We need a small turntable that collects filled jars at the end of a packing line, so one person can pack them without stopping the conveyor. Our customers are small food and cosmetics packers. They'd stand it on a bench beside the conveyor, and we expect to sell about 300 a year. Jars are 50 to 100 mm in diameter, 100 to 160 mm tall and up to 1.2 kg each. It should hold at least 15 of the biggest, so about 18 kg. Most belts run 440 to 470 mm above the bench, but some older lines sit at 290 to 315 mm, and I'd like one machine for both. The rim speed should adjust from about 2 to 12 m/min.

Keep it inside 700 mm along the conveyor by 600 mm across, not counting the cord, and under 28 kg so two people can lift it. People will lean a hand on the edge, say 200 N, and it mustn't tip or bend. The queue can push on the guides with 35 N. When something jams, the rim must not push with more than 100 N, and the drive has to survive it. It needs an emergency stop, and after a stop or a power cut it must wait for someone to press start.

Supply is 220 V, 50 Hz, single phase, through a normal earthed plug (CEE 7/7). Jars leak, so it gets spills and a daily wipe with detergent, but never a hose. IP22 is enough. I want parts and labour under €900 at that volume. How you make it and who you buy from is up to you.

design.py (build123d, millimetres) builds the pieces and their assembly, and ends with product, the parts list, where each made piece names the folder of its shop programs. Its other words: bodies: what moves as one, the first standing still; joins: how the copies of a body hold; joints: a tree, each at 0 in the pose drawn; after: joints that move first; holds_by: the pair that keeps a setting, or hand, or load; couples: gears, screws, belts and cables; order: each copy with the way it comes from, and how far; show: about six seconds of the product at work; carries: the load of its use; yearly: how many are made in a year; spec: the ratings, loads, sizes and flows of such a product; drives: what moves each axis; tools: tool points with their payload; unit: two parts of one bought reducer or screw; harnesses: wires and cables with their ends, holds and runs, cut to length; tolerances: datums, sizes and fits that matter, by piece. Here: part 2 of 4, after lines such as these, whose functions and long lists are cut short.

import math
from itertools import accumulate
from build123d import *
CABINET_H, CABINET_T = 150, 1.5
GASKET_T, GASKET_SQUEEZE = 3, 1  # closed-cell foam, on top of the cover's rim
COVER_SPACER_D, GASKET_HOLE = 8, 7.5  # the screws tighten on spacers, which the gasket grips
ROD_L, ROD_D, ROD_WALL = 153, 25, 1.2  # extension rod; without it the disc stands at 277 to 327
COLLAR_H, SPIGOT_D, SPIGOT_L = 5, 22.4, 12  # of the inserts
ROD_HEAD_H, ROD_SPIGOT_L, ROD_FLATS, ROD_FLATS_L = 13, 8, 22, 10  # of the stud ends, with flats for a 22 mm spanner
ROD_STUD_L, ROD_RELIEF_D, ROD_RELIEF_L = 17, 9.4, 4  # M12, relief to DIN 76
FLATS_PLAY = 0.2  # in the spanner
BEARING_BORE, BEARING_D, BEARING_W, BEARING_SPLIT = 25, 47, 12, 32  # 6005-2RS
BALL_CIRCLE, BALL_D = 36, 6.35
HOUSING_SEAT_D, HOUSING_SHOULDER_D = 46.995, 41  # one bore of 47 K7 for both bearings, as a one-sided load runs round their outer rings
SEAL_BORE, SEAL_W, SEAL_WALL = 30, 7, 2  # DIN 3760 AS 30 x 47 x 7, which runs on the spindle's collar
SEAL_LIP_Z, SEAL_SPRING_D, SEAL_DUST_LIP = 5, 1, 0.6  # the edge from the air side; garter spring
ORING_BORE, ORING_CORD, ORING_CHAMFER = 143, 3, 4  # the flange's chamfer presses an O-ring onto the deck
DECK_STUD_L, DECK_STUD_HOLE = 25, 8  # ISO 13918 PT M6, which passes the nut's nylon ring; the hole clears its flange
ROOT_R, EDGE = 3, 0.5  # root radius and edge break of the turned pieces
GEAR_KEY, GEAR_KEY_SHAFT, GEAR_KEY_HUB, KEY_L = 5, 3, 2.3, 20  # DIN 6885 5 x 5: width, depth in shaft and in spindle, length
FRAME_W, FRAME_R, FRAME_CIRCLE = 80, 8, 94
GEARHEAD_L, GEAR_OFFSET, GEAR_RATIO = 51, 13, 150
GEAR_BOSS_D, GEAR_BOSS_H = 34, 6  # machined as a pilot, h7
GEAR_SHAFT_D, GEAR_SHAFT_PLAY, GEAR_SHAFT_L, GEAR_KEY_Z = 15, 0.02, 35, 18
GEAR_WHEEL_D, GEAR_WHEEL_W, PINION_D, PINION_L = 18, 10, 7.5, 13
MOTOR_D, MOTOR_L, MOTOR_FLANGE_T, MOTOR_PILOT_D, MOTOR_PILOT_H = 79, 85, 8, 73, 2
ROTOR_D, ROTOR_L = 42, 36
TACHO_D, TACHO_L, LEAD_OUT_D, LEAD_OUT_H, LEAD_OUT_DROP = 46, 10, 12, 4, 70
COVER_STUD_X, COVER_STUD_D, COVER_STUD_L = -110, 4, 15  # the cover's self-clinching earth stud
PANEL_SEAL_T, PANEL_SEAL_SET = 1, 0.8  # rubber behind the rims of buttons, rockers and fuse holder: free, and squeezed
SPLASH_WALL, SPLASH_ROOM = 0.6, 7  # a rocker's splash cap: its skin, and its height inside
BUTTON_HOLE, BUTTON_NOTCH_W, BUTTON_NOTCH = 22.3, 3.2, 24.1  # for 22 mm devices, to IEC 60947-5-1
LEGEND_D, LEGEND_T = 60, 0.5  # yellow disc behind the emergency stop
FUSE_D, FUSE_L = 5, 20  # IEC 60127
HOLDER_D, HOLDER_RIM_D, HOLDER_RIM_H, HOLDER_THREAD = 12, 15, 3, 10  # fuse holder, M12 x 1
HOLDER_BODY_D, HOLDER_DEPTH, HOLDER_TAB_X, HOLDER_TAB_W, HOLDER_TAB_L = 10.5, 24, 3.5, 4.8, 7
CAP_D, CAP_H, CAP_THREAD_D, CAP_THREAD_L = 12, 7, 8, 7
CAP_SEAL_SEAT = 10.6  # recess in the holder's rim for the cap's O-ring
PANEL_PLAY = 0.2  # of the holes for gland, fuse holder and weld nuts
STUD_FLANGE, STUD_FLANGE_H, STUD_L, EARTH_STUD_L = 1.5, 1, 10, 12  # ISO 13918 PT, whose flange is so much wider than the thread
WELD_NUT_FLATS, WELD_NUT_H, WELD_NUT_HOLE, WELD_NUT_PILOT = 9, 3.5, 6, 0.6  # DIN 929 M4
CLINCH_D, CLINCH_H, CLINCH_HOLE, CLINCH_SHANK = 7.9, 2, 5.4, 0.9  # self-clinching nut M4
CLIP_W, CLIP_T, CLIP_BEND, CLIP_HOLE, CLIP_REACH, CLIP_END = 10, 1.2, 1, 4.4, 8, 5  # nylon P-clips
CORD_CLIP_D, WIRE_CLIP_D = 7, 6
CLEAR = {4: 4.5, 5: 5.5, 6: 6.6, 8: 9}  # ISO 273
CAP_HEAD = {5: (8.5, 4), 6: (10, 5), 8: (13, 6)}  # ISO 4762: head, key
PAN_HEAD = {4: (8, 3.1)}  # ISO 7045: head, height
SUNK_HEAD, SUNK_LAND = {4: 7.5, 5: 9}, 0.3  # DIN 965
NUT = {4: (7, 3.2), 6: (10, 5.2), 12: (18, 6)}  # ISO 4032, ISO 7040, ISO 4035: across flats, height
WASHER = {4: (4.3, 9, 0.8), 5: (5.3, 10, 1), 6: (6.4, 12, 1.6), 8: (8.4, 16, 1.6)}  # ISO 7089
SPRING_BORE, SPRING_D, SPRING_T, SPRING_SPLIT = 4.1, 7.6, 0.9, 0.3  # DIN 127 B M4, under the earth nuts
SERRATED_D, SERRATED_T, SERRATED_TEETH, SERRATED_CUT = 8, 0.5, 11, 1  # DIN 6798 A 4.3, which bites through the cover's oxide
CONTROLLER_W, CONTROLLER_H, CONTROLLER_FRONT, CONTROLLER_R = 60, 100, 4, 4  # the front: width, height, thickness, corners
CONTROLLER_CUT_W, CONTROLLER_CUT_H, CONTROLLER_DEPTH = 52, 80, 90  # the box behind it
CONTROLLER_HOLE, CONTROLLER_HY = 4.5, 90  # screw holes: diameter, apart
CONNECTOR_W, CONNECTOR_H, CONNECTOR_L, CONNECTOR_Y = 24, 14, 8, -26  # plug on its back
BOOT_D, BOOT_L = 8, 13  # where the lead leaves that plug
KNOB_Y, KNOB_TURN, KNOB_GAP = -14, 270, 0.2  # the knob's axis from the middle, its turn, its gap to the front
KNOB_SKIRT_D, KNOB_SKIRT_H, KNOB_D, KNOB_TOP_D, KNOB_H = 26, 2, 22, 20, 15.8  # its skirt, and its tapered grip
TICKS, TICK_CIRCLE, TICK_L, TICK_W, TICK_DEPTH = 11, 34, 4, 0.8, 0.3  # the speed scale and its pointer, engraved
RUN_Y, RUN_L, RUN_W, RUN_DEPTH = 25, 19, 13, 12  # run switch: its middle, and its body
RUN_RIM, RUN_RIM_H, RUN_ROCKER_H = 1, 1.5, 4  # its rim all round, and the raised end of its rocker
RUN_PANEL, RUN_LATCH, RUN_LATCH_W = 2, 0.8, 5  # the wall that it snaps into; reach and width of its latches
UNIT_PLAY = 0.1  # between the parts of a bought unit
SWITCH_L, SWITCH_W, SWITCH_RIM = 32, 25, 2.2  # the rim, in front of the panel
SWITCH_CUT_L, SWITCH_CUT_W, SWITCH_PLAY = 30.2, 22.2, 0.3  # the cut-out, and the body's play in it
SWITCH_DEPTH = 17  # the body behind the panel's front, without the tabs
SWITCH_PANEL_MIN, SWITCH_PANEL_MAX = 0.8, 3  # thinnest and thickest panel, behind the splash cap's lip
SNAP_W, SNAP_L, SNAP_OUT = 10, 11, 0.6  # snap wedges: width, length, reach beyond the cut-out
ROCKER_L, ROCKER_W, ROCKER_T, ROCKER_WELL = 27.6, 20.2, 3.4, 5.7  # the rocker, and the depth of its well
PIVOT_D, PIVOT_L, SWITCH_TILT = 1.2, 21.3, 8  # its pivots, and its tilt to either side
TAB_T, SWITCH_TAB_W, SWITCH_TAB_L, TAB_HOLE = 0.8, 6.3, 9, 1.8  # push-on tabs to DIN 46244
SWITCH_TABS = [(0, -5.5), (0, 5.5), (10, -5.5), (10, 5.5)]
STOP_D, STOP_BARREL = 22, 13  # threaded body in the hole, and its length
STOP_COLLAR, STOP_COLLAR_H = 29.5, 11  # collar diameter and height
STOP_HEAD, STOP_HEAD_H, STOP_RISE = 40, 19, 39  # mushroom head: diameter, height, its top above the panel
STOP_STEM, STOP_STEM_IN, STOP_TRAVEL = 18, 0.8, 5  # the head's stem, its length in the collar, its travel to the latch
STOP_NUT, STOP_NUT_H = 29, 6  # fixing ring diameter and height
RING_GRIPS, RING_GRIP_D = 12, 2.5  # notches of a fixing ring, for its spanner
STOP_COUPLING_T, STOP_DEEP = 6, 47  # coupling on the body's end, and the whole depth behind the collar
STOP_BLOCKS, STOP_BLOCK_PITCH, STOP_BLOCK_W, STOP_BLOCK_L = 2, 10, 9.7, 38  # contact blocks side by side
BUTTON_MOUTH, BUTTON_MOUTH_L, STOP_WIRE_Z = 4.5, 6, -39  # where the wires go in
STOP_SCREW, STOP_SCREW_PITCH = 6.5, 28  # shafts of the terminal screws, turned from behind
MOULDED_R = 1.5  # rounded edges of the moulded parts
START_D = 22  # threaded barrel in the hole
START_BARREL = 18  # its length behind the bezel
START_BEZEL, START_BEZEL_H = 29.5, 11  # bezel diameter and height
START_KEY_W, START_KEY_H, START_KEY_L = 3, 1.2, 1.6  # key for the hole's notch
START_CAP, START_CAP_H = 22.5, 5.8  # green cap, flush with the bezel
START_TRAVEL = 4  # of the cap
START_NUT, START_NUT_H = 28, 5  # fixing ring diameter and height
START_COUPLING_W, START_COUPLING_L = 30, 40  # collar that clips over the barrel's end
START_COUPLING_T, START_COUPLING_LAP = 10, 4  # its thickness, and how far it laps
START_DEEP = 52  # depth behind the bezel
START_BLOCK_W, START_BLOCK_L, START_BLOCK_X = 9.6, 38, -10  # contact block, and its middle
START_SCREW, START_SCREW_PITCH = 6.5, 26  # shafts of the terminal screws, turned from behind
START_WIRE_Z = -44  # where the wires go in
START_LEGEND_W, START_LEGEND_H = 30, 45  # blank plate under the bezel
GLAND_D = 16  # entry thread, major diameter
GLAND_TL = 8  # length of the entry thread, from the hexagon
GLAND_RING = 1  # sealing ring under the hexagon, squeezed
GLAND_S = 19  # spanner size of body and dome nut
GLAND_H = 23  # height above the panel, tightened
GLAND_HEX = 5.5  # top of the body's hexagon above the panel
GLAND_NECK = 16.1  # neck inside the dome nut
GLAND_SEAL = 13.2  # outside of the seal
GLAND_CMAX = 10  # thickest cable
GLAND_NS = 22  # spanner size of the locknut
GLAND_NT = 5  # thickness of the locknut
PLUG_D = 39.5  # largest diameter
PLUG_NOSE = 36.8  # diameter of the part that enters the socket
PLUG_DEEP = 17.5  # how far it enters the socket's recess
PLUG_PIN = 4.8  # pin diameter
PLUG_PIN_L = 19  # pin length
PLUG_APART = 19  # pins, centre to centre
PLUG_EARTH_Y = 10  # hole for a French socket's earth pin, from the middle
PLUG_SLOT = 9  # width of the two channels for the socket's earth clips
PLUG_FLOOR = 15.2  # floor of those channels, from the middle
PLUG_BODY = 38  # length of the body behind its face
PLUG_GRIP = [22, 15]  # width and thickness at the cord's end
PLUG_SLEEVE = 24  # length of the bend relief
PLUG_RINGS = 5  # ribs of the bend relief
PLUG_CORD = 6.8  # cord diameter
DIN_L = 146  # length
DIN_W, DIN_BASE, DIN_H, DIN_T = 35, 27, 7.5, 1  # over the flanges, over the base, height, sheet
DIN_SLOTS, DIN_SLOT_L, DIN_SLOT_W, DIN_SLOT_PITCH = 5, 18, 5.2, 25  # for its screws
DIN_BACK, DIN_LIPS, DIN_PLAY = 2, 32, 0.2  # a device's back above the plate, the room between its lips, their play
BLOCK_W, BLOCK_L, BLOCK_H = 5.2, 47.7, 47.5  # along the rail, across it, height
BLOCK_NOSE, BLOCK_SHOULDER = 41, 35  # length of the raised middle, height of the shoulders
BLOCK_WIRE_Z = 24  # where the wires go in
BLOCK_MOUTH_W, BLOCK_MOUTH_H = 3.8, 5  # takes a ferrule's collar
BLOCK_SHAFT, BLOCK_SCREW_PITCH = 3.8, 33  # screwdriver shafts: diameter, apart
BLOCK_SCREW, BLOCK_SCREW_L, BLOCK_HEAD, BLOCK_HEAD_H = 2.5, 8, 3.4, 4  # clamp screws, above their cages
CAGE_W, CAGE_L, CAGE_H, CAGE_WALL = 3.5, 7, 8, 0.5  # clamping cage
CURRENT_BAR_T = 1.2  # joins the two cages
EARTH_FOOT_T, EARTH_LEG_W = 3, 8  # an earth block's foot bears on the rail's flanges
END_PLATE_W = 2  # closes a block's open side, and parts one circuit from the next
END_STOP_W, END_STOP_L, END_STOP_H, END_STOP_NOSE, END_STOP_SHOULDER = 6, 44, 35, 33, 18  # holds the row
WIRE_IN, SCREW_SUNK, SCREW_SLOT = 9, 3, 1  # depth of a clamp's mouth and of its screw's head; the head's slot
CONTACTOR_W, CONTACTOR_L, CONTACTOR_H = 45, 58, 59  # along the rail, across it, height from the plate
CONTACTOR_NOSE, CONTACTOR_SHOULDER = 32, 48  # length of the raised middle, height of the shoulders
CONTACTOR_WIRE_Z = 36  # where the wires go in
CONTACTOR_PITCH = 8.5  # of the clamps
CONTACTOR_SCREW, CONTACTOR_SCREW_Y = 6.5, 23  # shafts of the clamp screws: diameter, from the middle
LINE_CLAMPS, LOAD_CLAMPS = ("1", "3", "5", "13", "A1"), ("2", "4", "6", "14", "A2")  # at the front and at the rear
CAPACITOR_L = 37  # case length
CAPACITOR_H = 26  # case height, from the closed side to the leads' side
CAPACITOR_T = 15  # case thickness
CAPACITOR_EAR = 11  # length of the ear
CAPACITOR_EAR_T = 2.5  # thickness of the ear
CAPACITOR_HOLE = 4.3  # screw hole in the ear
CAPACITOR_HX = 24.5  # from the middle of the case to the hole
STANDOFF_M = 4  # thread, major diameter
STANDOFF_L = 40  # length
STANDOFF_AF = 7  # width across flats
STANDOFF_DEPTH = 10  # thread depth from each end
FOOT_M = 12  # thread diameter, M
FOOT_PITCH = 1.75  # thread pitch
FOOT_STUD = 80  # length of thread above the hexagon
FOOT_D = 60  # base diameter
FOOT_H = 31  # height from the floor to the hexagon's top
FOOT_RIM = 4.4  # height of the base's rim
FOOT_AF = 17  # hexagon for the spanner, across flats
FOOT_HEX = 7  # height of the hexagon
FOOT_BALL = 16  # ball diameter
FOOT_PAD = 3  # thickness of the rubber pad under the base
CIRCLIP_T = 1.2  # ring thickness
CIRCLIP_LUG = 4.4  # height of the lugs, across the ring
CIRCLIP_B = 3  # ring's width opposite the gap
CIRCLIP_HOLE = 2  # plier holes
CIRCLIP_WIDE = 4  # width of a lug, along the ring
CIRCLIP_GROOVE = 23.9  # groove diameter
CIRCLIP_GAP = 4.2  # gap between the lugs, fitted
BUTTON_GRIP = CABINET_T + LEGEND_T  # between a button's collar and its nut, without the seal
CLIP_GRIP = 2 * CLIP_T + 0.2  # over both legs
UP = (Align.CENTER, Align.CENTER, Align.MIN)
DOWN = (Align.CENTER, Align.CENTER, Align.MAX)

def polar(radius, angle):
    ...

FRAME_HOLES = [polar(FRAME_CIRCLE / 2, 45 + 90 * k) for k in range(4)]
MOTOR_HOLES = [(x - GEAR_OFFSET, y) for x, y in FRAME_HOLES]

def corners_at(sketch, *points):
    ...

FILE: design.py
def make_stud_end():
    """The upper end of an extension rod; its shoulder lies on z = 0."""
    spigot, collar, relief, thread, low = SPIGOT_D / 2, ROD_D / 2, ROD_RELIEF_D / 2, 12 / 2, -ROD_HEAD_H - ROD_SPIGOT_L
    with BuildPart() as end:
        with BuildSketch(Plane.XZ) as section:
            Polygon(
                (0, low), (spigot, low), (spigot, -ROD_HEAD_H), (collar, -ROD_HEAD_H), (collar, 0), (relief, 0),
                (relief, ROD_RELIEF_L), (thread, ROD_RELIEF_L + thread - relief), (thread, ROD_STUD_L), (0, ROD_STUD_L), align=None,
            )
            chamfer(corners_at(section, (spigot, low), (collar, 0)), EDGE)
            chamfer(corners_at(section, (thread, ROD_STUD_L)), thread - relief)
        revolve(axis=Axis.Z)
        with GridLocations(0, ROD_FLATS - FLATS_PLAY + ROD_D, 1, 2):
            Box(ROD_D, ROD_D, ROD_FLATS_L, align=DOWN, mode=Mode.SUBTRACT)
    return end.part


# Bought: gear motor, bearings, seals and key


def make_gearhead_case():
    """The mounting face lies on z = 0, about the output shaft."""
    with BuildPart() as case:
        with BuildSketch(), Locations((-GEAR_OFFSET, 0)):
            RectangleRounded(FRAME_W, FRAME_W, FRAME_R)
        extrude(amount=-GEARHEAD_L)
        Cylinder((GEAR_BOSS_D - GEAR_SHAFT_PLAY) / 2, GEAR_BOSS_H, align=UP)
        with Locations(*MOTOR_HOLES):
            Hole(CLEAR[6] / 2)
        with Locations((0, 0, PINION_L - GEARHEAD_L + 0.1)):  # room of the output shaft and its wheel
            Cylinder(GEAR_SHAFT_D / 2 + 0.02, GEARHEAD_L, align=UP, mode=Mode.SUBTRACT)
            Cylinder(GEAR_WHEEL_D / 2 + 1, GEAR_WHEEL_W + 0.2, align=DOWN, mode=Mode.SUBTRACT)
        with Locations((-GEAR_OFFSET, 0, -GEARHEAD_L)):  # for the motor's pilot and pinion
            Cylinder(MOTOR_PILOT_D / 2 + 0.02, MOTOR_PILOT_H + 0.2, align=UP, mode=Mode.SUBTRACT)
            Cylinder(PINION_D / 2 + 1, PINION_L + 1, align=UP, mode=Mode.SUBTRACT)
    return case.part


def make_gearhead_shaft():
    with BuildPart() as shaft:
        with Locations((0, 0, PINION_L - GEARHEAD_L)):
            Cylinder((GEAR_SHAFT_D - GEAR_SHAFT_PLAY) / 2, GEAR_SHAFT_L + GEARHEAD_L - PINION_L, align=UP)
            Cylinder(GEAR_WHEEL_D / 2, GEAR_WHEEL_W, align=DOWN)
        chamfer(shaft.edges().sort_by(Axis.Z)[-1], EDGE)
        with BuildSketch(Plane.YZ.offset(GEAR_SHAFT_D / 2 - GEAR_KEY_SHAFT)), Locations((0, GEAR_KEY_Z)):
            SlotOverall(KEY_L, GEAR_KEY, rotation=90)
        extrude(amount=GEAR_KEY, mode=Mode.SUBTRACT)
    return shaft.part


def make_motor_case():
    """The flange's face lies on z = 0; the tachogenerator sits under the cap at the rear."""
    with BuildPart() as case:
        Cylinder(MOTOR_D / 2, MOTOR_L, align=DOWN)
        fillet(case.edges().sort_by(Axis.Z)[0], ROOT_R)
        Cylinder(TACHO_D / 2, MOTOR_L + TACHO_L, align=DOWN)
        fillet(case.edges().sort_by(Axis.Z)[0], ROOT_R)
        with BuildSketch():
            RectangleRounded(FRAME_W, FRAME_W, FRAME_R)
            with Locations(*FRAME_HOLES):
                Circle(CLEAR[6] / 2, mode=Mode.SUBTRACT)
        extrude(amount=-MOTOR_FLANGE_T)
        Cylinder(MOTOR_PILOT_D / 2, MOTOR_PILOT_H, align=UP)
        with BuildSketch(Plane.XZ), Locations((0, -LEAD_OUT_DROP)):  # bush of the leads
            Circle(LEAD_OUT_D / 2)
        extrude(amount=-MOTOR_D / 2 - LEAD_OUT_H)
        with Locations((0, 0, -MOTOR_L / 2)):  # room of the rotor
            Cylinder(ROTOR_D / 2 + 0.3, ROTOR_L + 0.2, mode=Mode.SUBTRACT)
            Cylinder(PINION_D / 2 + 0.03, MOTOR_L + 2 * MOTOR_PILOT_H, mode=Mode.SUBTRACT)
    return case.part


def make_motor_rotor():
    with BuildPart() as rotor:
        with Locations((0, 0, PINION_L)):
            Cylinder(PINION_D / 2, PINION_L + MOTOR_L, align=DOWN)
        with Locations((0, 0, -MOTOR_L / 2)):
            Cylinder(ROTOR_D / 2, ROTOR_L)
    return rotor.part


def ring(bore, outside, height):
    with BuildPart() as part:
        Cylinder(outside / 2, height, align=UP)
        Hole(bore / 2)
    return part.part


def make_bearing_inner_ring():
    with BuildPart() as inner:
        add(ring(BEARING_BORE, BEARING_SPLIT, BEARING_W))
        with Locations((0, 0, BEARING_W / 2)):  # raceway
            Torus(BALL_CIRCLE / 2, (BALL_D + UNIT_PLAY) / 2, mode=Mode.SUBTRACT)
    return inner.part


def make_bearing_outer_ring():
    with BuildPart() as outer:
        Cylinder(BEARING_D / 2, BEARING_W, align=UP)
        Hole(BEARING_SPLIT / 2 + 0.05)
        with Locations((0, 0, 0), (0, 0, BEARING_W)):  # the seals lie below the faces
            Cylinder(HOUSING_SHOULDER_D / 2, 0.6, mode=Mode.SUBTRACT)
        with Locations((0, 0, BEARING_W / 2)):  # the row of balls
            Torus(BALL_CIRCLE / 2, BALL_D / 2)
    return outer.part


def make_shaft_seal():
    """As it sits; the air side, with the dust lip, lies on z = 0."""
    shaft, seat = SEAL_BORE / 2, HOUSING_SEAT_D / 2
    root, back = shaft + SEAL_WALL - EDGE, shaft + SEAL_WALL + EDGE
    with BuildPart() as seal:
        with BuildSketch(Plane.XZ) as section:
            Polygon(
                (shaft, 0), (seat, 0), (seat, SEAL_W), (seat - SEAL_WALL, SEAL_W), (seat - SEAL_WALL, SEAL_WALL), (back, SEAL_WALL), (back, SEAL_W - EDGE),
                (root, SEAL_W - EDGE), (shaft, SEAL_LIP_Z), (root, SEAL_WALL), (shaft, SEAL_DUST_LIP), align=None,
            )
            chamfer(corners_at(section, (seat, 0), (seat, SEAL_W)), EDGE)
            with Locations((back, SEAL_LIP_Z - SEAL_SPRING_D / 2)):
                Circle(SEAL_SPRING_D / 2)
        revolve(axis=Axis.Z)
    return seal.part


def make_deck_seal():
    with BuildPart() as seal:
        Torus((ORING_BORE + ORING_CORD) / 2, ORING_CORD / 2)
    return seal.part


def make_gearhead_key():
    with BuildPart() as key:
        with BuildSketch():
            SlotOverall(KEY_L, GEAR_KEY)
        extrude(amount=GEAR_KEY)
        chamfer(key.edges().filter_by(Plane.XY), GEAR_KEY / 20)
    return key.part


# Bought: fasteners


def shank(d, length):
    with BuildPart() as part:
        Cylinder(d / 2, length, align=DOWN)
        chamfer(part.edges().sort_by(Axis.Z)[0], min(0.12 * d, 0.6))
    return part.part


def cross_recess(d):
    """Form H, from z = 0 downward."""
    with BuildPart() as recess:
        with BuildSketch():
            Rectangle(d, 0.2 * d)
            Rectangle(0.2 * d, d)
            Rectangle(0.36 * d, 0.36 * d, rotation=45)
        extrude(amount=-0.5 * d)
        Cone(0.2 * d, 0.47 * d, 0.5 * d, align=DOWN, mode=Mode.INTERSECT)
    return recess.part


def countersunk_screw(d, length):
    """DIN 965; the head's top lies on z = 0."""
    head = SUNK_HEAD[d] / 2
    with BuildPart() as screw:
        add(shank(d, length))
        Cylinder(head, SUNK_LAND, align=DOWN)
        with Locations((0, 0, -SUNK_LAND)):
            Cone(d / 2, head, head - d / 2, align=DOWN)
        add(cross_recess(d), mode=Mode.SUBTRACT)
    return screw.part


def pan_screw(d, length):
    head, height = PAN_HEAD[d]
    with BuildPart() as screw:
        Cylinder(head / 2, height, align=UP)
        fillet(screw.edges().sort_by(Axis.Z)[-1], 0.55 * height)
        add(shank(d, length))
        with Locations((0, 0, height)):
            add(cross_recess(d), mode=Mode.SUBTRACT)
    return screw.part


def cap_screw(d, length):
    head, key = CAP_HEAD[d]
    with BuildPart() as screw:
        Cylinder(head / 2, d, align=UP)
        chamfer(screw.edges().sort_by(Axis.Z)[-1], d / 10)
        add(shank(d, length))
        with BuildSketch(Plane.XY.offset(d)):
            RegularPolygon(key / 2, 6, major_radius=False)
        extrude(amount=-0.55 * d, mode=Mode.SUBTRACT)
    return screw.part


def hexagon_nut(d, flats, height):
    with BuildPart() as nut:
        Cylinder(0.58 * flats, height, align=UP)
        chamfer(nut.edges().filter_by(GeomType.CIRCLE), 0.07 * flats)
        with BuildSketch():
            RegularPolygon(flats / 2, 6, major_radius=False)
        extrude(amount=height, mode=Mode.INTERSECT)
        Hole(d / 2)
    return nut.part


def weld_stud(d, length):
    with BuildPart() as stud:
        Cylinder((d + STUD_FLANGE) / 2, STUD_FLANGE_H, align=UP)
        add(shank(d, length), rotation=(180, 0, 0))
    return stud.part


def make_disc_screw():
    return countersunk_screw(5, 8)


def make_hub_screw():
    return countersunk_screw(5, 16)


def make_rail_screw():
    return countersunk_screw(4, 10)


def make_flange_screw():
    return cap_screw(5, 10)


def make_bar_screw():
    return cap_screw(5, 20)


def make_motor_bolt():
    return cap_screw(6, 70)


def make_post_bolt():
    return cap_screw(8, 20)


def make_cover_screw():
    return pan_screw(4, 12)


def make_terminal_plate_screw():
    return pan_screw(4, 8)


def make_controller_screw():
    return pan_screw(4, 12)


def make_nut_m4():
    return hexagon_nut(4, *NUT[4])


def make_nut_m6():
    with BuildPart() as nut:
        add(hexagon_nut(6, *NUT[6]))
        add(ring(6, 9.2, 7))  # the crown with the nylon insert
        fillet(nut.edges().group_by(Axis.Z)[-1].sort_by(SortBy.RADIUS)[-1], 0.7)
    return nut.part


def make_weld_nut():
    with BuildPart() as nut:
        add(hexagon_nut(4, WELD_NUT_FLATS, WELD_NUT_H))
        Cylinder((WELD_NUT_HOLE - PANEL_PLAY) / 2, WELD_NUT_PILOT, align=DOWN)
        Hole(4 / 2)
    return nut.part


def make_clinch_nut():
    with BuildPart() as nut:
        Cylinder(CLINCH_D / 2, CLINCH_H, align=UP)
        Cylinder(CLINCH_HOLE / 2, CLINCH_SHANK, align=DOWN)
        Hole(4 / 2)
    return nut.part


def make_lock_nut():
    return hexagon_nut(12, *NUT[12])


def make_washer_m4():
    return ring(*WASHER[4])


def make_spring_washer_m4():
    """Split ring, pressed flat by its nut."""
    with BuildPart() as part:
        with BuildSketch():
            Circle(SPRING_D / 2)
            Circle(SPRING_BORE / 2, mode=Mode.SUBTRACT)
        extrude(amount=SPRING_T)
        with Locations((SPRING_D / 2, 0, SPRING_T / 2)):
            Box(SPRING_D, SPRING_SPLIT, 4 * SPRING_T, rotation=(30, 0, 0), mode=Mode.SUBTRACT)
    return part.part


def make_serrated_washer():
    """Pressed flat by its nut."""
    with BuildPart() as washer:
        add(ring(WASHER[4][0], SERRATED_D, SERRATED_T))
        with PolarLocations(SERRATED_D / 2, SERRATED_TEETH):
            Box(2 * SERRATED_CUT, SPRING_SPLIT, 4 * SERRATED_T, rotation=(30, 0, 0), mode=Mode.SUBTRACT)
    return washer.part


def make_cover_spacer():
    return ring(WASHER[4][0], COVER_SPACER_D, GASKET_T - GASKET_SQUEEZE)


def make_washer_m5():
    return ring(*WASHER[5])


def make_washer_m6():
    return ring(*WASHER[6])


def make_washer_m8():
    return ring(*WASHER[8])


def make_weld_stud():
    return weld_stud(4, STUD_L)


def make_earth_stud():
    return weld_stud(4, EARTH_STUD_L)


def make_cover_stud():
    """Its head is pressed flush into the sheet's far face, on z = 0."""
    with BuildPart() as stud:
        add(shank(COVER_STUD_D, COVER_STUD_L), rotation=(180, 0, 0))
    return stud.part


def make_deck_stud():
    return weld_stud(6, DECK_STUD_L)


# Bought: electric parts, feet and circlip


def p_clip(d):
    """The cable runs along y; the screw is at +x."""
    loop, bend, screw = (d + CLIP_T) / 2, CLIP_BEND + CLIP_T / 2, d / 2 + CLIP_REACH
    middle, upper, end = loop + CLIP_T / 2, CLIP_GRIP - CLIP_T / 2, screw + CLIP_END
    fall = math.degrees(math.asin((middle - upper - bend) / (loop + bend)))
    knee = polar(loop + bend, fall)[0]
    with BuildPart() as band:
        with BuildLine(Plane.XZ) as path:
            Line((end, CLIP_T / 2), (0, CLIP_T / 2))
            CenterArc((0, middle), loop, -90, -270 - fall)
            CenterArc((knee, upper + bend), bend, 180 - fall, 90 + fall)
            Line((knee, upper), (end, upper))
        with BuildSketch(Plane(origin=(end, 0, CLIP_T / 2), x_dir=(0, 1, 0), z_dir=(-1, 0, 0))):
            Rectangle(CLIP_W, CLIP_T)
        sweep(path=path.line)
        with Locations((screw, 0)):
            Hole(CLIP_HOLE / 2)
        fillet(band.edges().filter_by(Axis.Z).group_by(Axis.X)[-1], 0.4 * CLIP_W)
    return band.part


def make_cord_clip():
    return p_clip(CORD_CLIP_D)


def make_wire_clip():
    return p_clip(WIRE_CLIP_D)


def make_stop_legend():
    return ring(BUTTON_HOLE, LEGEND_D, LEGEND_T)


def make_button_seal():
    with BuildPart() as seal:
        with BuildSketch():
            Circle(STOP_COLLAR / 2)
            Circle(STOP_D / 2, mode=Mode.SUBTRACT)
            Rectangle(BUTTON_NOTCH_W, BUTTON_NOTCH - BUTTON_HOLE / 2, align=(Align.CENTER, Align.MIN), mode=Mode.SUBTRACT)
        extrude(amount=PANEL_SEAL_T)
    return seal.part


def splash_cap(length, width, body_l, body_w):
    """A clear skin over a rocker and its rim. Its lip, under z = 0, lies behind the rim and seals the cut-out."""
    with BuildPart() as cap:
        with Locations((0, 0, -PANEL_SEAL_T)):
            Box(length + 2 * SPLASH_WALL, width + 2 * SPLASH_WALL, PANEL_SEAL_T + SPLASH_ROOM + SPLASH_WALL, align=UP)
        fillet(cap.edges().filter_by(Axis.Z) + cap.edges().group_by(Axis.Z)[-1], SPLASH_WALL)
        Box(length, width, SPLASH_ROOM, align=UP, mode=Mode.SUBTRACT)
        Box(body_l, body_w, PANEL_SEAL_T, align=DOWN, mode=Mode.SUBTRACT)
    return cap.part


def make_switch_boot():
    return splash_cap(SWITCH_L, SWITCH_W, SWITCH_CUT_L - SWITCH_PLAY, SWITCH_CUT_W - SWITCH_PLAY)


def make_controller_boot():
    return splash_cap(RUN_L + 2 * RUN_RIM, RUN_W + 2 * RUN_RIM, RUN_L, RUN_W)


def make_fuse_holder_seal():
    return ring(HOLDER_D, HOLDER_RIM_D, PANEL_SEAL_T)


def make_fuse_cap_seal():
    with BuildPart() as seal:
        Torus((CAP_THREAD_D + PANEL_SEAL_T) / 2, PANEL_SEAL_T / 2)
    return seal.part


def make_fuse_holder():
    """The rim seats on z = 0; the tabs point to -z."""
    with BuildPart() as holder:
        Cylinder(HOLDER_RIM_D / 2, HOLDER_RIM_H, align=UP)
        chamfer(holder.edges().sort_by(Axis.Z)[-1], EDGE)
        Cylinder(HOLDER_D / 2, HOLDER_THREAD, align=DOWN)
        Cylinder(HOLDER_BODY_D / 2, HOLDER_DEPTH, align=DOWN)
        with Locations((-HOLDER_TAB_X, 0, -HOLDER_DEPTH), (HOLDER_TAB_X, 0, -HOLDER_DEPTH)):
            Box(TAB_T, HOLDER_TAB_W, HOLDER_TAB_L, align=DOWN)  # push-on tabs
        with Locations((0, 0, HOLDER_RIM_H)):
            Cylinder(CAP_THREAD_D / 2, CAP_THREAD_L + 2, align=DOWN, mode=Mode.SUBTRACT)
            Cylinder(CAP_SEAL_SEAT / 2, PANEL_SEAL_SET, align=DOWN, mode=Mode.SUBTRACT)
        Cylinder(FUSE_D / 2 + 0.1, FUSE_L, align=DOWN, mode=Mode.SUBTRACT)
    return holder.part


def make_fuse_cap():
    with BuildPart() as cap:
        with BuildSketch(Plane.XY.offset(HOLDER_RIM_H)):
            Circle(CAP_D / 2)
            with PolarLocations(CAP_D / 2, 12):  # flutes for the fingers
                Circle(0.6, mode=Mode.SUBTRACT)
        extrude(amount=CAP_H)
        with Locations((0, 0, HOLDER_RIM_H)):
            Cylinder(CAP_THREAD_D / 2, CAP_THREAD_L, align=DOWN)
        Cylinder(FUSE_D / 2 + 0.1, FUSE_L, align=DOWN, mode=Mode.SUBTRACT)
    return cap.part


def make_fuse_holder_nut():
    return hexagon_nut(HOLDER_D, HOLDER_RIM_D, HOLDER_RIM_H)


def make_fuse():
    with BuildPart() as fuse:
        Cylinder(FUSE_D / 2 - 0.2, FUSE_L, align=DOWN)
        with Locations((0, 0, 0), (0, 0, FUSE_D - FUSE_L)):  # end caps
            Cylinder(FUSE_D / 2, FUSE_D, align=DOWN)
    return fuse.part


def make_controller_case():
    with BuildPart() as case:
        with BuildSketch():
            RectangleRounded(CONTROLLER_W, CONTROLLER_H, CONTROLLER_R)
        extrude(amount=CONTROLLER_FRONT)
        chamfer(case.edges().group_by(Axis.Z)[-1], EDGE)
        Box(CONTROLLER_CUT_W, CONTROLLER_CUT_H, CONTROLLER_DEPTH, align=DOWN)
        with Locations((0, CONNECTOR_Y, -CONTROLLER_DEPTH)):
            Box(CONNECTOR_W, CONNECTOR_H, CONNECTOR_L, align=DOWN)
            Cylinder(BOOT_D / 2, CONNECTOR_L + BOOT_L, align=DOWN)
        with GridLocations(0, CONTROLLER_HY, 1, 2):
            Hole(CONTROLLER_HOLE / 2)
        with Locations((0, RUN_Y, CONTROLLER_FRONT)):
            Box(RUN_L + UNIT_PLAY, RUN_W + UNIT_PLAY, RUN_DEPTH, align=DOWN, mode=Mode.SUBTRACT)
            with Locations((0, 0, -RUN_PANEL)):  # room for the run switch's latches
                Box(RUN_L + 4 * RUN_RIM, RUN_W + 4 * RUN_RIM, RUN_DEPTH, align=DOWN, mode=Mode.SUBTRACT)
        with BuildSketch(Plane(origin=(0, KNOB_Y, CONTROLLER_FRONT))):
            with PolarLocations(TICK_CIRCLE / 2, TICKS, 90 - KNOB_TURN / 2, KNOB_TURN, endpoint=True):
                Rectangle(TICK_L, TICK_W)
        extrude(amount=-TICK_DEPTH, mode=Mode.SUBTRACT)
    return case.part

def make_controller_knob():
    skirt = Plane(origin=(0, KNOB_Y, CONTROLLER_FRONT + KNOB_GAP), x_dir=(*polar(1, 90 + KNOB_TURN / 2), 0))
    with BuildPart() as knob, Locations(skirt):
        Cone(KNOB_D / 2, KNOB_TOP_D / 2, KNOB_H, align=UP)
        chamfer(knob.edges().sort_by(Axis.Z)[-1], 2 * EDGE)
        Cylinder(KNOB_SKIRT_D / 2, KNOB_SKIRT_H, align=UP)
        with Locations((0, 0, KNOB_H)):
            Box(KNOB_D / 2, TICK_W, TICK_DEPTH, align=(Align.MIN, Align.CENTER, Align.MAX), mode=Mode.SUBTRACT)
    return knob.part


def make_controller_rocker():
    end = RUN_L / 2 - EDGE
    with BuildPart() as rocker:
        with Locations((0, RUN_Y, CONTROLLER_FRONT + PANEL_SEAL_SET)):
            Box(RUN_L + 2 * RUN_RIM, RUN_W + 2 * RUN_RIM, RUN_RIM_H, align=UP)
            Box(RUN_L, RUN_W, RUN_DEPTH, align=DOWN)
            with Locations((0, 0, -PANEL_SEAL_SET - RUN_PANEL - UNIT_PLAY)):  # latches, snapped in behind the front
                Box(RUN_L + 2 * RUN_LATCH, RUN_LATCH_W, RUN_PANEL, align=DOWN)
        with BuildSketch(Plane.XZ.offset(-RUN_Y)), Locations((0, CONTROLLER_FRONT + PANEL_SEAL_SET + RUN_RIM_H)):
            Polygon((-end, 0), (end, 0), (end, RUN_ROCKER_H), (0, 2 * EDGE), (-end, EDGE), align=None)
        extrude(amount=RUN_W / 2 - RUN_RIM, both=True)
    return rocker.part


def make_switch_housing():
    cut, end = SWITCH_CUT_L / 2, (SWITCH_CUT_L - SWITCH_PLAY) / 2
    with BuildPart() as housing:
        with BuildSketch():
            RectangleRounded(SWITCH_L, SWITCH_W, MOULDED_R)
        extrude(amount=SWITCH_RIM)
        chamfer(housing.edges().group_by(Axis.Z)[-1], EDGE)
        Box(2 * end, SWITCH_CUT_W - SWITCH_PLAY, SWITCH_DEPTH, align=DOWN)
        with BuildSketch(Plane.XZ), Locations((0, -PANEL_SEAL_SET)):  # snap wedges at both ends; their slopes take every panel thickness
            Polygon((end, -SNAP_L), (cut + SNAP_OUT, -SWITCH_PANEL_MAX), (cut + UNIT_PLAY, -SWITCH_PANEL_MIN), (end, -SWITCH_PANEL_MIN), align=None)
            mirror(about=Plane.YZ)
        extrude(amount=SNAP_W / 2, both=True)
        Box(ROCKER_L + SWITCH_PLAY, ROCKER_W + SWITCH_PLAY, 2 * ROCKER_WELL, mode=Mode.SUBTRACT)
        with Locations((0, 0, SWITCH_RIM / 2)):  # the rocker's pivots snap in here
            Cylinder((PIVOT_D + UNIT_PLAY) / 2, PIVOT_L + UNIT_PLAY, rotation=(90, 0, 0), mode=Mode.SUBTRACT)
        with Locations((0, 0, -SWITCH_DEPTH - SWITCH_TAB_L / 2)), Locations(*SWITCH_TABS):
            Box(TAB_T, SWITCH_TAB_W, SWITCH_TAB_L)
            Cylinder(TAB_HOLE / 2, TAB_T, rotation=(0, 90, 0), mode=Mode.SUBTRACT)
    return housing.part


def make_switch_rocker():
    end, hollow = ROCKER_L / 2, SWITCH_RIM / 2 + SWITCH_PLAY
    tip, under = hollow + end * math.tan(math.radians(SWITCH_TILT)), hollow - ROCKER_T
    with BuildPart() as rocker:
        with BuildSketch(Plane.XZ), Locations((0, SWITCH_RIM / 2)):
            Polygon((-end, under), (end, under), (end, tip), (0, hollow), (-end, tip), align=None, rotation=SWITCH_TILT)
            Circle(end, mode=Mode.INTERSECT)
        extrude(amount=ROCKER_W / 2, both=True)
        with Locations((0, 0, SWITCH_RIM / 2)):
            Cylinder(PIVOT_D / 2, PIVOT_L, rotation=(90, 0, 0))
    return rocker.part


def fixing_ring(bore, outside, height):
    """The nut of a 22 mm device, behind the panel."""
    with BuildPart() as nut:
        with BuildSketch(Plane.XY.offset(-BUTTON_GRIP)):
            Circle(outside / 2)
            Circle(bore / 2, mode=Mode.SUBTRACT)
            with PolarLocations(outside / 2, RING_GRIPS):
                Circle(RING_GRIP_D / 2, mode=Mode.SUBTRACT)
        extrude(amount=-height)
    return nut.part


def screw_shaft(d):
    """The screwdriver's way to a sunk, slotted clamp screw, from z = 0 downward."""
    with BuildPart() as shaft:
        Cylinder(d / 2, SCREW_SUNK, align=DOWN)
        Box(SCREW_SLOT, d - EDGE, SCREW_SUNK + SCREW_SLOT, align=DOWN)
    return shaft.part


def make_stop_body():
    with BuildPart() as body:
        Cylinder(STOP_COLLAR / 2, STOP_COLLAR_H, align=UP)
        fillet(body.edges().sort_by(Axis.Z)[-1], MOULDED_R)
        Cylinder(STOP_D / 2, STOP_BARREL, align=DOWN)
        with Locations((0, 0, STOP_COLLAR_H)):  # the head's stem slides here
            Hole(STOP_STEM / 2 + UNIT_PLAY, depth=STOP_STEM_IN + STOP_TRAVEL + UNIT_PLAY)
    return body.part


def make_stop_head():
    with BuildPart() as head, Locations((0, 0, STOP_RISE)):
        Cylinder(STOP_HEAD / 2, STOP_HEAD_H, align=DOWN)
        fillet(head.edges().sort_by(Axis.Z)[-1], STOP_HEAD_H / 2)
        fillet(head.edges().sort_by(Axis.Z)[0], MOULDED_R)
        Cylinder(STOP_STEM / 2, STOP_RISE - STOP_COLLAR_H + STOP_STEM_IN, align=DOWN)
    return head.part


def make_stop_nut():
    return fixing_ring(STOP_D, STOP_NUT, STOP_NUT_H)


def make_stop_contacts():
    shaft = screw_shaft(STOP_SCREW)
    with BuildPart() as contacts:
        with BuildSketch(Plane.XY.offset(-STOP_BARREL)):
            RectangleRounded(STOP_COLLAR, STOP_COLLAR, MOULDED_R)
        extrude(amount=-STOP_COUPLING_T)
        with Locations((0, 0, -STOP_DEEP)), GridLocations(STOP_BLOCK_PITCH, 0, STOP_BLOCKS, 1):
            Box(STOP_BLOCK_W, STOP_BLOCK_L, STOP_DEEP - STOP_BARREL - STOP_COUPLING_T, align=UP)
            with GridLocations(0, STOP_SCREW_PITCH, 1, 2):
                add(shaft, rotation=(180, 0, 0), mode=Mode.SUBTRACT)
        with Locations((0, 0, STOP_WIRE_Z)), GridLocations(STOP_BLOCK_PITCH, STOP_BLOCK_L, STOP_BLOCKS, 2):
            Box(BUTTON_MOUTH, 2 * BUTTON_MOUTH_L, BUTTON_MOUTH, mode=Mode.SUBTRACT)
    return contacts.part


def make_start_legend():
    with BuildPart() as legend:
        with BuildSketch():
            with Locations((0, (START_LEGEND_H - START_LEGEND_W) / 2)):
                RectangleRounded(START_LEGEND_W, START_LEGEND_H, MOULDED_R)
            Circle(BUTTON_HOLE / 2, mode=Mode.SUBTRACT)
            Rectangle(BUTTON_NOTCH_W, BUTTON_NOTCH - BUTTON_HOLE / 2, align=(Align.CENTER, Align.MIN), mode=Mode.SUBTRACT)
        extrude(amount=LEGEND_T)
    return legend.part


def make_start_barrel():
    with BuildPart() as barrel:
        Cylinder(START_BEZEL / 2, START_BEZEL_H, align=UP)
        chamfer(barrel.edges().sort_by(Axis.Z)[-1], START_BEZEL_H / 5)
        Cylinder(START_D / 2, START_BARREL, align=DOWN)
        with Locations((0, 0, START_BEZEL_H)):  # the cap slides here
            Hole(START_CAP / 2 + UNIT_PLAY, depth=START_CAP_H + START_TRAVEL + UNIT_PLAY)
        with Locations((0, START_D / 2)):
            Box(START_KEY_W, 2 * START_KEY_H, START_KEY_L, align=DOWN)
    return barrel.part


def make_start_cap():
    with BuildPart() as cap:
        with Locations((0, 0, START_BEZEL_H)):
            Cylinder(START_CAP / 2, START_CAP_H, align=DOWN)
        fillet(cap.edges().sort_by(Axis.Z)[-1], MOULDED_R)
    return cap.part


def make_start_nut():
    return fixing_ring(START_D, START_NUT, START_NUT_H)


def make_start_contacts():
    front, shaft = START_COUPLING_LAP - START_BARREL, screw_shaft(START_SCREW)
    with BuildPart() as contacts:
        with BuildSketch(Plane.XY.offset(front)):
            RectangleRounded(START_COUPLING_W, START_COUPLING_L, MOULDED_R)
        extrude(amount=-START_COUPLING_T)
        with Locations((0, 0, front)):
            Hole((START_D + UNIT_PLAY) / 2, depth=START_COUPLING_LAP)
        with Locations((START_BLOCK_X, 0, -START_DEEP)):
            Box(START_BLOCK_W, START_BLOCK_L, START_DEEP + front - START_COUPLING_T, align=UP)
            with GridLocations(0, START_SCREW_PITCH, 1, 2):
                add(shaft, rotation=(180, 0, 0), mode=Mode.SUBTRACT)
        with Locations((START_BLOCK_X, 0, START_WIRE_Z)), GridLocations(0, START_BLOCK_L, 1, 2):
            Box(BUTTON_MOUTH, 2 * BUTTON_MOUTH_L, BUTTON_MOUTH, mode=Mode.SUBTRACT)
    return contacts.part


def gland_hexagon(s, z, h):
    with BuildPart() as hexagon:
        with Locations((0, 0, z)):
            Cylinder(0.578 * s, h, align=UP)
        chamfer(hexagon.faces().sort_by(Axis.Z)[-1].edges(), 0.05 * s)
        with BuildSketch(Plane.XY.offset(z)):
            RegularPolygon(s / 2, 6, major_radius=False)
        extrude(amount=h, mode=Mode.INTERSECT)
    return hexagon.part


def make_gland_body():
    r, top, end = GLAND_D / 2, 0.66 * GLAND_H, GLAND_RING - GLAND_TL
    with BuildPart() as body:
        add(gland_hexagon(GLAND_S, GLAND_RING, GLAND_HEX - GLAND_RING))
        with BuildSketch(Plane.XZ):  # entry thread below, neck for the dome nut above
            Polygon((0, end), (r - 0.7, end), (r, end + 0.7), (r, GLAND_RING + 0.5), (GLAND_NECK / 2, GLAND_RING + 0.5), (GLAND_NECK / 2, top), (0, top), align=None)
        revolve(axis=Axis.Z)
        with BuildSketch(Plane.XZ):  # cable bore, and the pocket of the seal
            Polygon((0, -GLAND_TL - 1), (GLAND_CMAX / 2 + 0.4, -GLAND_TL - 1), (GLAND_CMAX / 2 + 0.4, GLAND_HEX), (GLAND_SEAL / 2, GLAND_HEX), (GLAND_SEAL / 2, top + 1), (0, top + 1), align=None)
        revolve(axis=Axis.Z, mode=Mode.SUBTRACT)
    return body.part


def make_gland_seal():
    with BuildPart() as seal:
        with BuildSketch(Plane.XZ):  # squeezed onto the cord
            Polygon((PLUG_CORD / 2, GLAND_HEX), (GLAND_SEAL / 2 - 0.05, GLAND_HEX), (GLAND_SEAL / 2 - 0.05, 0.7 * GLAND_H), (GLAND_CMAX / 2 + 0.6, 0.93 * GLAND_H), (PLUG_CORD / 2, 0.93 * GLAND_H), align=None)
        revolve(axis=Axis.Z)
        with BuildSketch():  # the sealing ring under the hexagon
            Circle(GLAND_S / 2)
            Circle(GLAND_D / 2 + 0.1, mode=Mode.SUBTRACT)
        extrude(amount=GLAND_RING)
    return seal.part


def make_gland_dome_nut():
    low, mouth = GLAND_HEX + 1, GLAND_CMAX / 2 + 0.7
    with BuildPart() as nut:
        add(gland_hexagon(GLAND_S, low, 0.64 * GLAND_H - low))
        with BuildSketch(Plane.XZ):  # the rounded dome
            with BuildLine():
                Polyline((0, low), (0.48 * GLAND_S, low), (0.48 * GLAND_S, 0.7 * GLAND_H))
                RadiusArc((0.48 * GLAND_S, 0.7 * GLAND_H), (mouth + 0.5, GLAND_H), -0.42 * GLAND_S)
                Polyline((mouth + 0.5, GLAND_H), (0, GLAND_H), (0, low))
            make_face()
        revolve(axis=Axis.Z)
        with BuildSketch(Plane.XZ):  # thread, then the cone that squeezes the seal
            Polygon((0, low - 1), (GLAND_NECK / 2 + 0.05, low - 1), (GLAND_NECK / 2 + 0.05, 0.67 * GLAND_H), (GLAND_SEAL / 2, 0.7 * GLAND_H + 0.1), (mouth, 0.93 * GLAND_H), (mouth, GLAND_H + 1), (0, GLAND_H + 1), align=None)
        revolve(axis=Axis.Z, mode=Mode.SUBTRACT)
    return nut.part


def make_gland_locknut():
    with BuildPart() as nut:
        add(gland_hexagon(GLAND_NS, CABINET_T, GLAND_NT), rotation=(180, 0, 0))
        Cylinder(GLAND_D / 2 + 0.05, 4 * GLAND_H, mode=Mode.SUBTRACT)
    return nut.part


def make_plug():
    with BuildPart() as plug:
        with BuildSketch():
            Circle(PLUG_NOSE / 2)
            with Locations((-PLUG_NOSE / 2, 0), (PLUG_NOSE / 2, 0)):
                Rectangle(5, 5.4, mode=Mode.SUBTRACT)  # grooves for the socket's guide ribs
            with Locations((0, PLUG_FLOOR + 10), (0, -PLUG_FLOOR - 10)):
                Rectangle(PLUG_SLOT, 20, mode=Mode.SUBTRACT)  # channels for its earth clips
        extrude(amount=PLUG_DEEP)
        with Locations((0, PLUG_EARTH_Y, 8)):
            Cylinder(2.6, 16, mode=Mode.SUBTRACT)  # takes a French socket's earth pin
        with Locations((0, 0, PLUG_DEEP + 2)):
            Cylinder(PLUG_D / 2, 4)
        with BuildSketch(Plane.XY.offset(PLUG_DEEP + 4)):
            Circle(PLUG_D / 2)
        with BuildSketch(Plane.XY.offset(PLUG_BODY)):
            RectangleRounded(*PLUG_GRIP, 6)
        loft()
        with Locations((0, 0, PLUG_BODY + PLUG_SLEEVE / 2)):
            Cylinder(PLUG_CORD / 2 + 1, PLUG_SLEEVE)
        for k in range(PLUG_RINGS):
            with Locations((0, 0, PLUG_BODY + (k + 0.5) * PLUG_SLEEVE / PLUG_RINGS)):
                Cylinder(PLUG_CORD / 2 + 3 - 0.3 * k, 0.6 * PLUG_SLEEVE / PLUG_RINGS)
    return plug.part


def make_plug_contacts():
    with BuildPart() as contacts:
        with Locations((-PLUG_APART / 2, 0, -PLUG_PIN_L / 2), (PLUG_APART / 2, 0, -PLUG_PIN_L / 2)):
            Cylinder(PLUG_PIN / 2, PLUG_PIN_L)
        fillet(contacts.edges().group_by(Axis.Z)[0], PLUG_PIN * 0.35)
        for side in (-1, 1):  # earth strips, in the channels
            with Locations((0, side * (PLUG_FLOOR + 0.4), PLUG_DEEP / 2 + 0.5)):
                Box(5, 0.8, PLUG_DEEP - 1)
    return contacts.part


def make_mounting_rail():
    """It runs along x, with its base on z = 0."""
    base, edge, under = DIN_BASE / 2, DIN_W / 2, DIN_H - DIN_T
    with BuildPart() as rail:
        with BuildSketch(Plane.YZ) as section:
            Polygon((0, 0), (base, 0), (base, under), (edge, under), (edge, DIN_H), (base - DIN_T, DIN_H), (base - DIN_T, DIN_T), (0, DIN_T), align=None)
            fillet(corners_at(section, (base, 0), (base - DIN_T, DIN_H)), DIN_T + EDGE)
            fillet(corners_at(section, (base, under), (base - DIN_T, DIN_T)), EDGE)
            mirror(about=Plane.YZ)
        extrude(amount=DIN_L / 2, both=True)
        with BuildSketch(), GridLocations(DIN_SLOT_PITCH, 0, DIN_SLOTS, 1):
            SlotOverall(DIN_SLOT_L, DIN_SLOT_W)
        extrude(amount=DIN_T, mode=Mode.SUBTRACT)
    return rail.part


def rail_housing(width, length, height, nose, shoulder):
    """A stepped housing whose lips take the mounting rail's flanges."""
    with BuildPart() as housing:
        with BuildSketch(Plane.YZ) as side:
            with Locations((0, DIN_BACK)):
                Rectangle(length, shoulder - DIN_BACK, align=(Align.CENTER, Align.MIN))
                Rectangle(nose, height - DIN_BACK, align=(Align.CENTER, Align.MIN))
            chamfer([v for v in side.vertices() if v.Y > DIN_H], 3 * EDGE)
            with Locations((0, DIN_H)):
                Rectangle(DIN_LIPS, DIN_H, align=(Align.CENTER, Align.MAX), mode=Mode.SUBTRACT)
                Rectangle(DIN_W + DIN_PLAY, DIN_T + DIN_PLAY, align=(Align.CENTER, Align.MAX), mode=Mode.SUBTRACT)
        extrude(amount=width / 2, both=True)
    return housing.part


def make_terminal_block():
    """The clamp goes in from the open side, at +x."""
    housing = rail_housing(BLOCK_W, BLOCK_L, BLOCK_H, BLOCK_NOSE, BLOCK_SHOULDER)
    with BuildPart() as block:
        add(housing)
        with Locations(((BLOCK_W - CAGE_W) / 2, 0, BLOCK_WIRE_Z)):
            Box(BLOCK_W, BLOCK_SCREW_PITCH + CAGE_L, CAGE_H, mode=Mode.SUBTRACT)
        with Locations((0, 0, BLOCK_WIRE_Z)):
            Box(BLOCK_MOUTH_W, BLOCK_L, BLOCK_MOUTH_H, mode=Mode.SUBTRACT)
        with Locations((0, 0, BLOCK_H)), GridLocations(0, BLOCK_SCREW_PITCH, 1, 2):
            Hole(BLOCK_SHAFT / 2, depth=BLOCK_H - BLOCK_WIRE_Z - CAGE_H / 2)
    return block.part


def make_terminal_clamp():
    """Two cages with their screws, and the current bar between them."""
    tunnel, top = CAGE_W - 2 * CAGE_WALL, BLOCK_WIRE_Z + CAGE_H / 2
    with BuildPart() as clamp:
        with GridLocations(0, BLOCK_SCREW_PITCH, 1, 2):
            with Locations((0, 0, BLOCK_WIRE_Z)):
                Box(CAGE_W, CAGE_L, CAGE_H)
                Box(tunnel, CAGE_L, tunnel, mode=Mode.SUBTRACT)
            with Locations((0, 0, top)):
                Cylinder(BLOCK_SCREW / 2, BLOCK_SCREW_L, align=UP)
            with Locations((0, 0, top + BLOCK_SCREW_L + BLOCK_HEAD_H)):
                Cylinder(BLOCK_HEAD / 2, BLOCK_HEAD_H, align=DOWN)
                Box(CAGE_WALL, CAGE_L, BLOCK_HEAD_H / 2, mode=Mode.SUBTRACT)
        with Locations((0, 0, BLOCK_WIRE_Z + tunnel / 2)):
            Box(tunnel, BLOCK_SCREW_PITCH, CURRENT_BAR_T, align=UP)
    return clamp.part


def earth_foot():
    with BuildSketch(Plane.YZ.offset(-CAGE_W / 2)) as foot, Locations((0, DIN_H)):
        Rectangle(DIN_W, EARTH_FOOT_T, align=(Align.CENTER, Align.MIN))
        Rectangle(EARTH_LEG_W, BLOCK_WIRE_Z + CAGE_H / 2 - DIN_H, align=(Align.CENTER, Align.MIN))
    return foot.sketch


def make_earth_block():
    housing, foot = make_terminal_block(), earth_foot()
    with BuildPart() as block:
        add(housing)
        extrude(foot, amount=BLOCK_W, mode=Mode.SUBTRACT)
    return block.part


def make_earth_clamp():
    cages, foot = make_terminal_clamp(), earth_foot()
    with BuildPart() as clamp:
        add(cages)
        extrude(foot, amount=CAGE_W)
    return clamp.part


def make_end_plate():
    return rail_housing(END_PLATE_W, BLOCK_L, BLOCK_H, BLOCK_NOSE, BLOCK_SHOULDER)


def make_end_stop():
    return rail_housing(END_STOP_W, END_STOP_L, END_STOP_H, END_STOP_NOSE, END_STOP_SHOULDER)


def make_contactor():
    housing = rail_housing(CONTACTOR_W, CONTACTOR_L, CONTACTOR_H, CONTACTOR_NOSE, CONTACTOR_SHOULDER)
    shaft = screw_shaft(CONTACTOR_SCREW)
    with BuildPart() as contactor:
        add(housing)
        with Locations((0, 0, CONTACTOR_WIRE_Z)), GridLocations(CONTACTOR_PITCH, CONTACTOR_L, len(LINE_CLAMPS), 2):  # the clamps' mouths
            Box(CONTACTOR_SCREW - EDGE, 2 * WIRE_IN, CONTACTOR_SCREW + EDGE, mode=Mode.SUBTRACT)
        with Locations((0, 0, CONTACTOR_SHOULDER)), GridLocations(CONTACTOR_PITCH, 2 * CONTACTOR_SCREW_Y, len(LINE_CLAMPS), 2):
            add(shaft, mode=Mode.SUBTRACT)
        with Locations((0, 0, CONTACTOR_H)):  # window on the contact carrier
            Box(CONTACTOR_PITCH, CONTACTOR_NOSE / 3, SCREW_SUNK, align=DOWN, mode=Mode.SUBTRACT)
    return contactor.part


def make_run_capacitor():
    with BuildPart() as case:
        with Locations((0, 0, CAPACITOR_T / 2)):
            Box(CAPACITOR_L, CAPACITOR_H, CAPACITOR_T)
        fillet(case.edges().filter_by(Axis.Y), 1)
        with Locations((0, CAPACITOR_H / 2 - 0.75, CAPACITOR_T / 2)):
            Box(CAPACITOR_L - 3, 1.5, CAPACITOR_T - 3, mode=Mode.SUBTRACT)  # the resin lies below the rim
        with BuildSketch():
            with Locations((1 - CAPACITOR_L / 2 - CAPACITOR_EAR / 2, 0)):
                RectangleRounded(CAPACITOR_EAR + 2, 12, 4)
            with Locations((-CAPACITOR_HX, 0)):
                Circle(CAPACITOR_HOLE / 2, mode=Mode.SUBTRACT)
        extrude(amount=CAPACITOR_EAR_T)
    return case.part


def make_standoff():
    with BuildPart() as standoff:
        Cylinder(0.59 * STANDOFF_AF, STANDOFF_L, align=UP)
        chamfer(standoff.edges().filter_by(GeomType.CIRCLE), 0.08 * STANDOFF_AF)  # turned ends, which cut the hexagon's corners
        with BuildSketch():
            RegularPolygon(STANDOFF_AF / 2, 6, major_radius=False, rotation=30)
        extrude(amount=STANDOFF_L, mode=Mode.INTERSECT)
        with Locations((0, 0, 0), (0, 0, STANDOFF_L - STANDOFF_DEPTH)):
            Cylinder(STANDOFF_M / 2, STANDOFF_DEPTH, align=UP, mode=Mode.SUBTRACT)  # threads, at their major diameter
    return standoff.part


def make_foot_stud():
    ball = FOOT_PAD + 3 + FOOT_BALL / 2 - FOOT_H
    with BuildPart() as stud:
        Cylinder(FOOT_M / 2, FOOT_STUD, align=UP)
        chamfer(stud.edges().sort_by(Axis.Z)[-1], FOOT_PITCH * 0.6)
        with BuildSketch():
            RegularPolygon(FOOT_AF / 2, 6, major_radius=False)
        extrude(amount=-FOOT_HEX)
        with Locations((0, 0, ball)):
            Sphere(FOOT_BALL / 2)
            Cylinder(FOOT_BALL * 0.29, -FOOT_HEX - ball, align=UP)
    return stud.part


def make_foot_base():
    floor = -FOOT_H
    ball = floor + FOOT_PAD + 3 + FOOT_BALL / 2
    top = ball + FOOT_BALL * 0.24  # the socket closes over the ball and holds it
    with BuildPart() as base:
        with BuildSketch(Plane.XZ):
            with BuildLine():
                Polyline((0, floor + FOOT_PAD), (FOOT_D / 2, floor + FOOT_PAD), (FOOT_D / 2, floor + FOOT_PAD + FOOT_RIM), (FOOT_BALL * 0.85, top - FOOT_BALL * 0.2), (FOOT_BALL * 0.72, top), (0, top), close=True)
            make_face()
        revolve(axis=Axis.Z)
        fillet(base.edges().filter_by(GeomType.CIRCLE).group_by(SortBy.RADIUS)[-1].sort_by(Axis.Z)[-1], FOOT_RIM * 0.4)
        with Locations((0, 0, floor)):  # the rubber pad, set in a little from the rim
            Cylinder(FOOT_D / 2 - 1, FOOT_PAD, align=UP)
        with Locations((0, 0, ball)):
            Sphere(FOOT_BALL / 2 + 0.1, mode=Mode.SUBTRACT)
    return base.part


def make_circlip():
    inner = CIRCLIP_GROOVE / 2  # it sits on the groove's floor
    across = CIRCLIP_GAP / 2 + CIRCLIP_WIDE / 2  # from the middle to a plier hole
    with BuildPart() as ring:
        with BuildSketch() as flat:
            with Locations((0, 0.2 * CIRCLIP_B)):
                Circle(inner + 0.8 * CIRCLIP_B)  # off centre: the ring thins towards its lugs
            with Locations((-across, -0.6 * inner), (across, -0.6 * inner)):
                Rectangle(CIRCLIP_WIDE, inner + CIRCLIP_LUG, align=(Align.CENTER, Align.MAX))
            Circle(inner + CIRCLIP_LUG, mode=Mode.INTERSECT)
            Circle(inner, mode=Mode.SUBTRACT)
            Rectangle(CIRCLIP_GAP, inner + 2 * CIRCLIP_LUG, align=(Align.CENTER, Align.MAX), mode=Mode.SUBTRACT)
            fillet(flat.vertices(), 0.15 * CIRCLIP_B)
            down = math.sqrt((inner + CIRCLIP_LUG - CIRCLIP_HOLE) ** 2 - across**2)
            with Locations((-across, -down), (across, -down)):
                Circle(CIRCLIP_HOLE / 2, mode=Mode.SUBTRACT)  # for the pliers
        extrude(amount=CIRCLIP_T)
    return ring.part
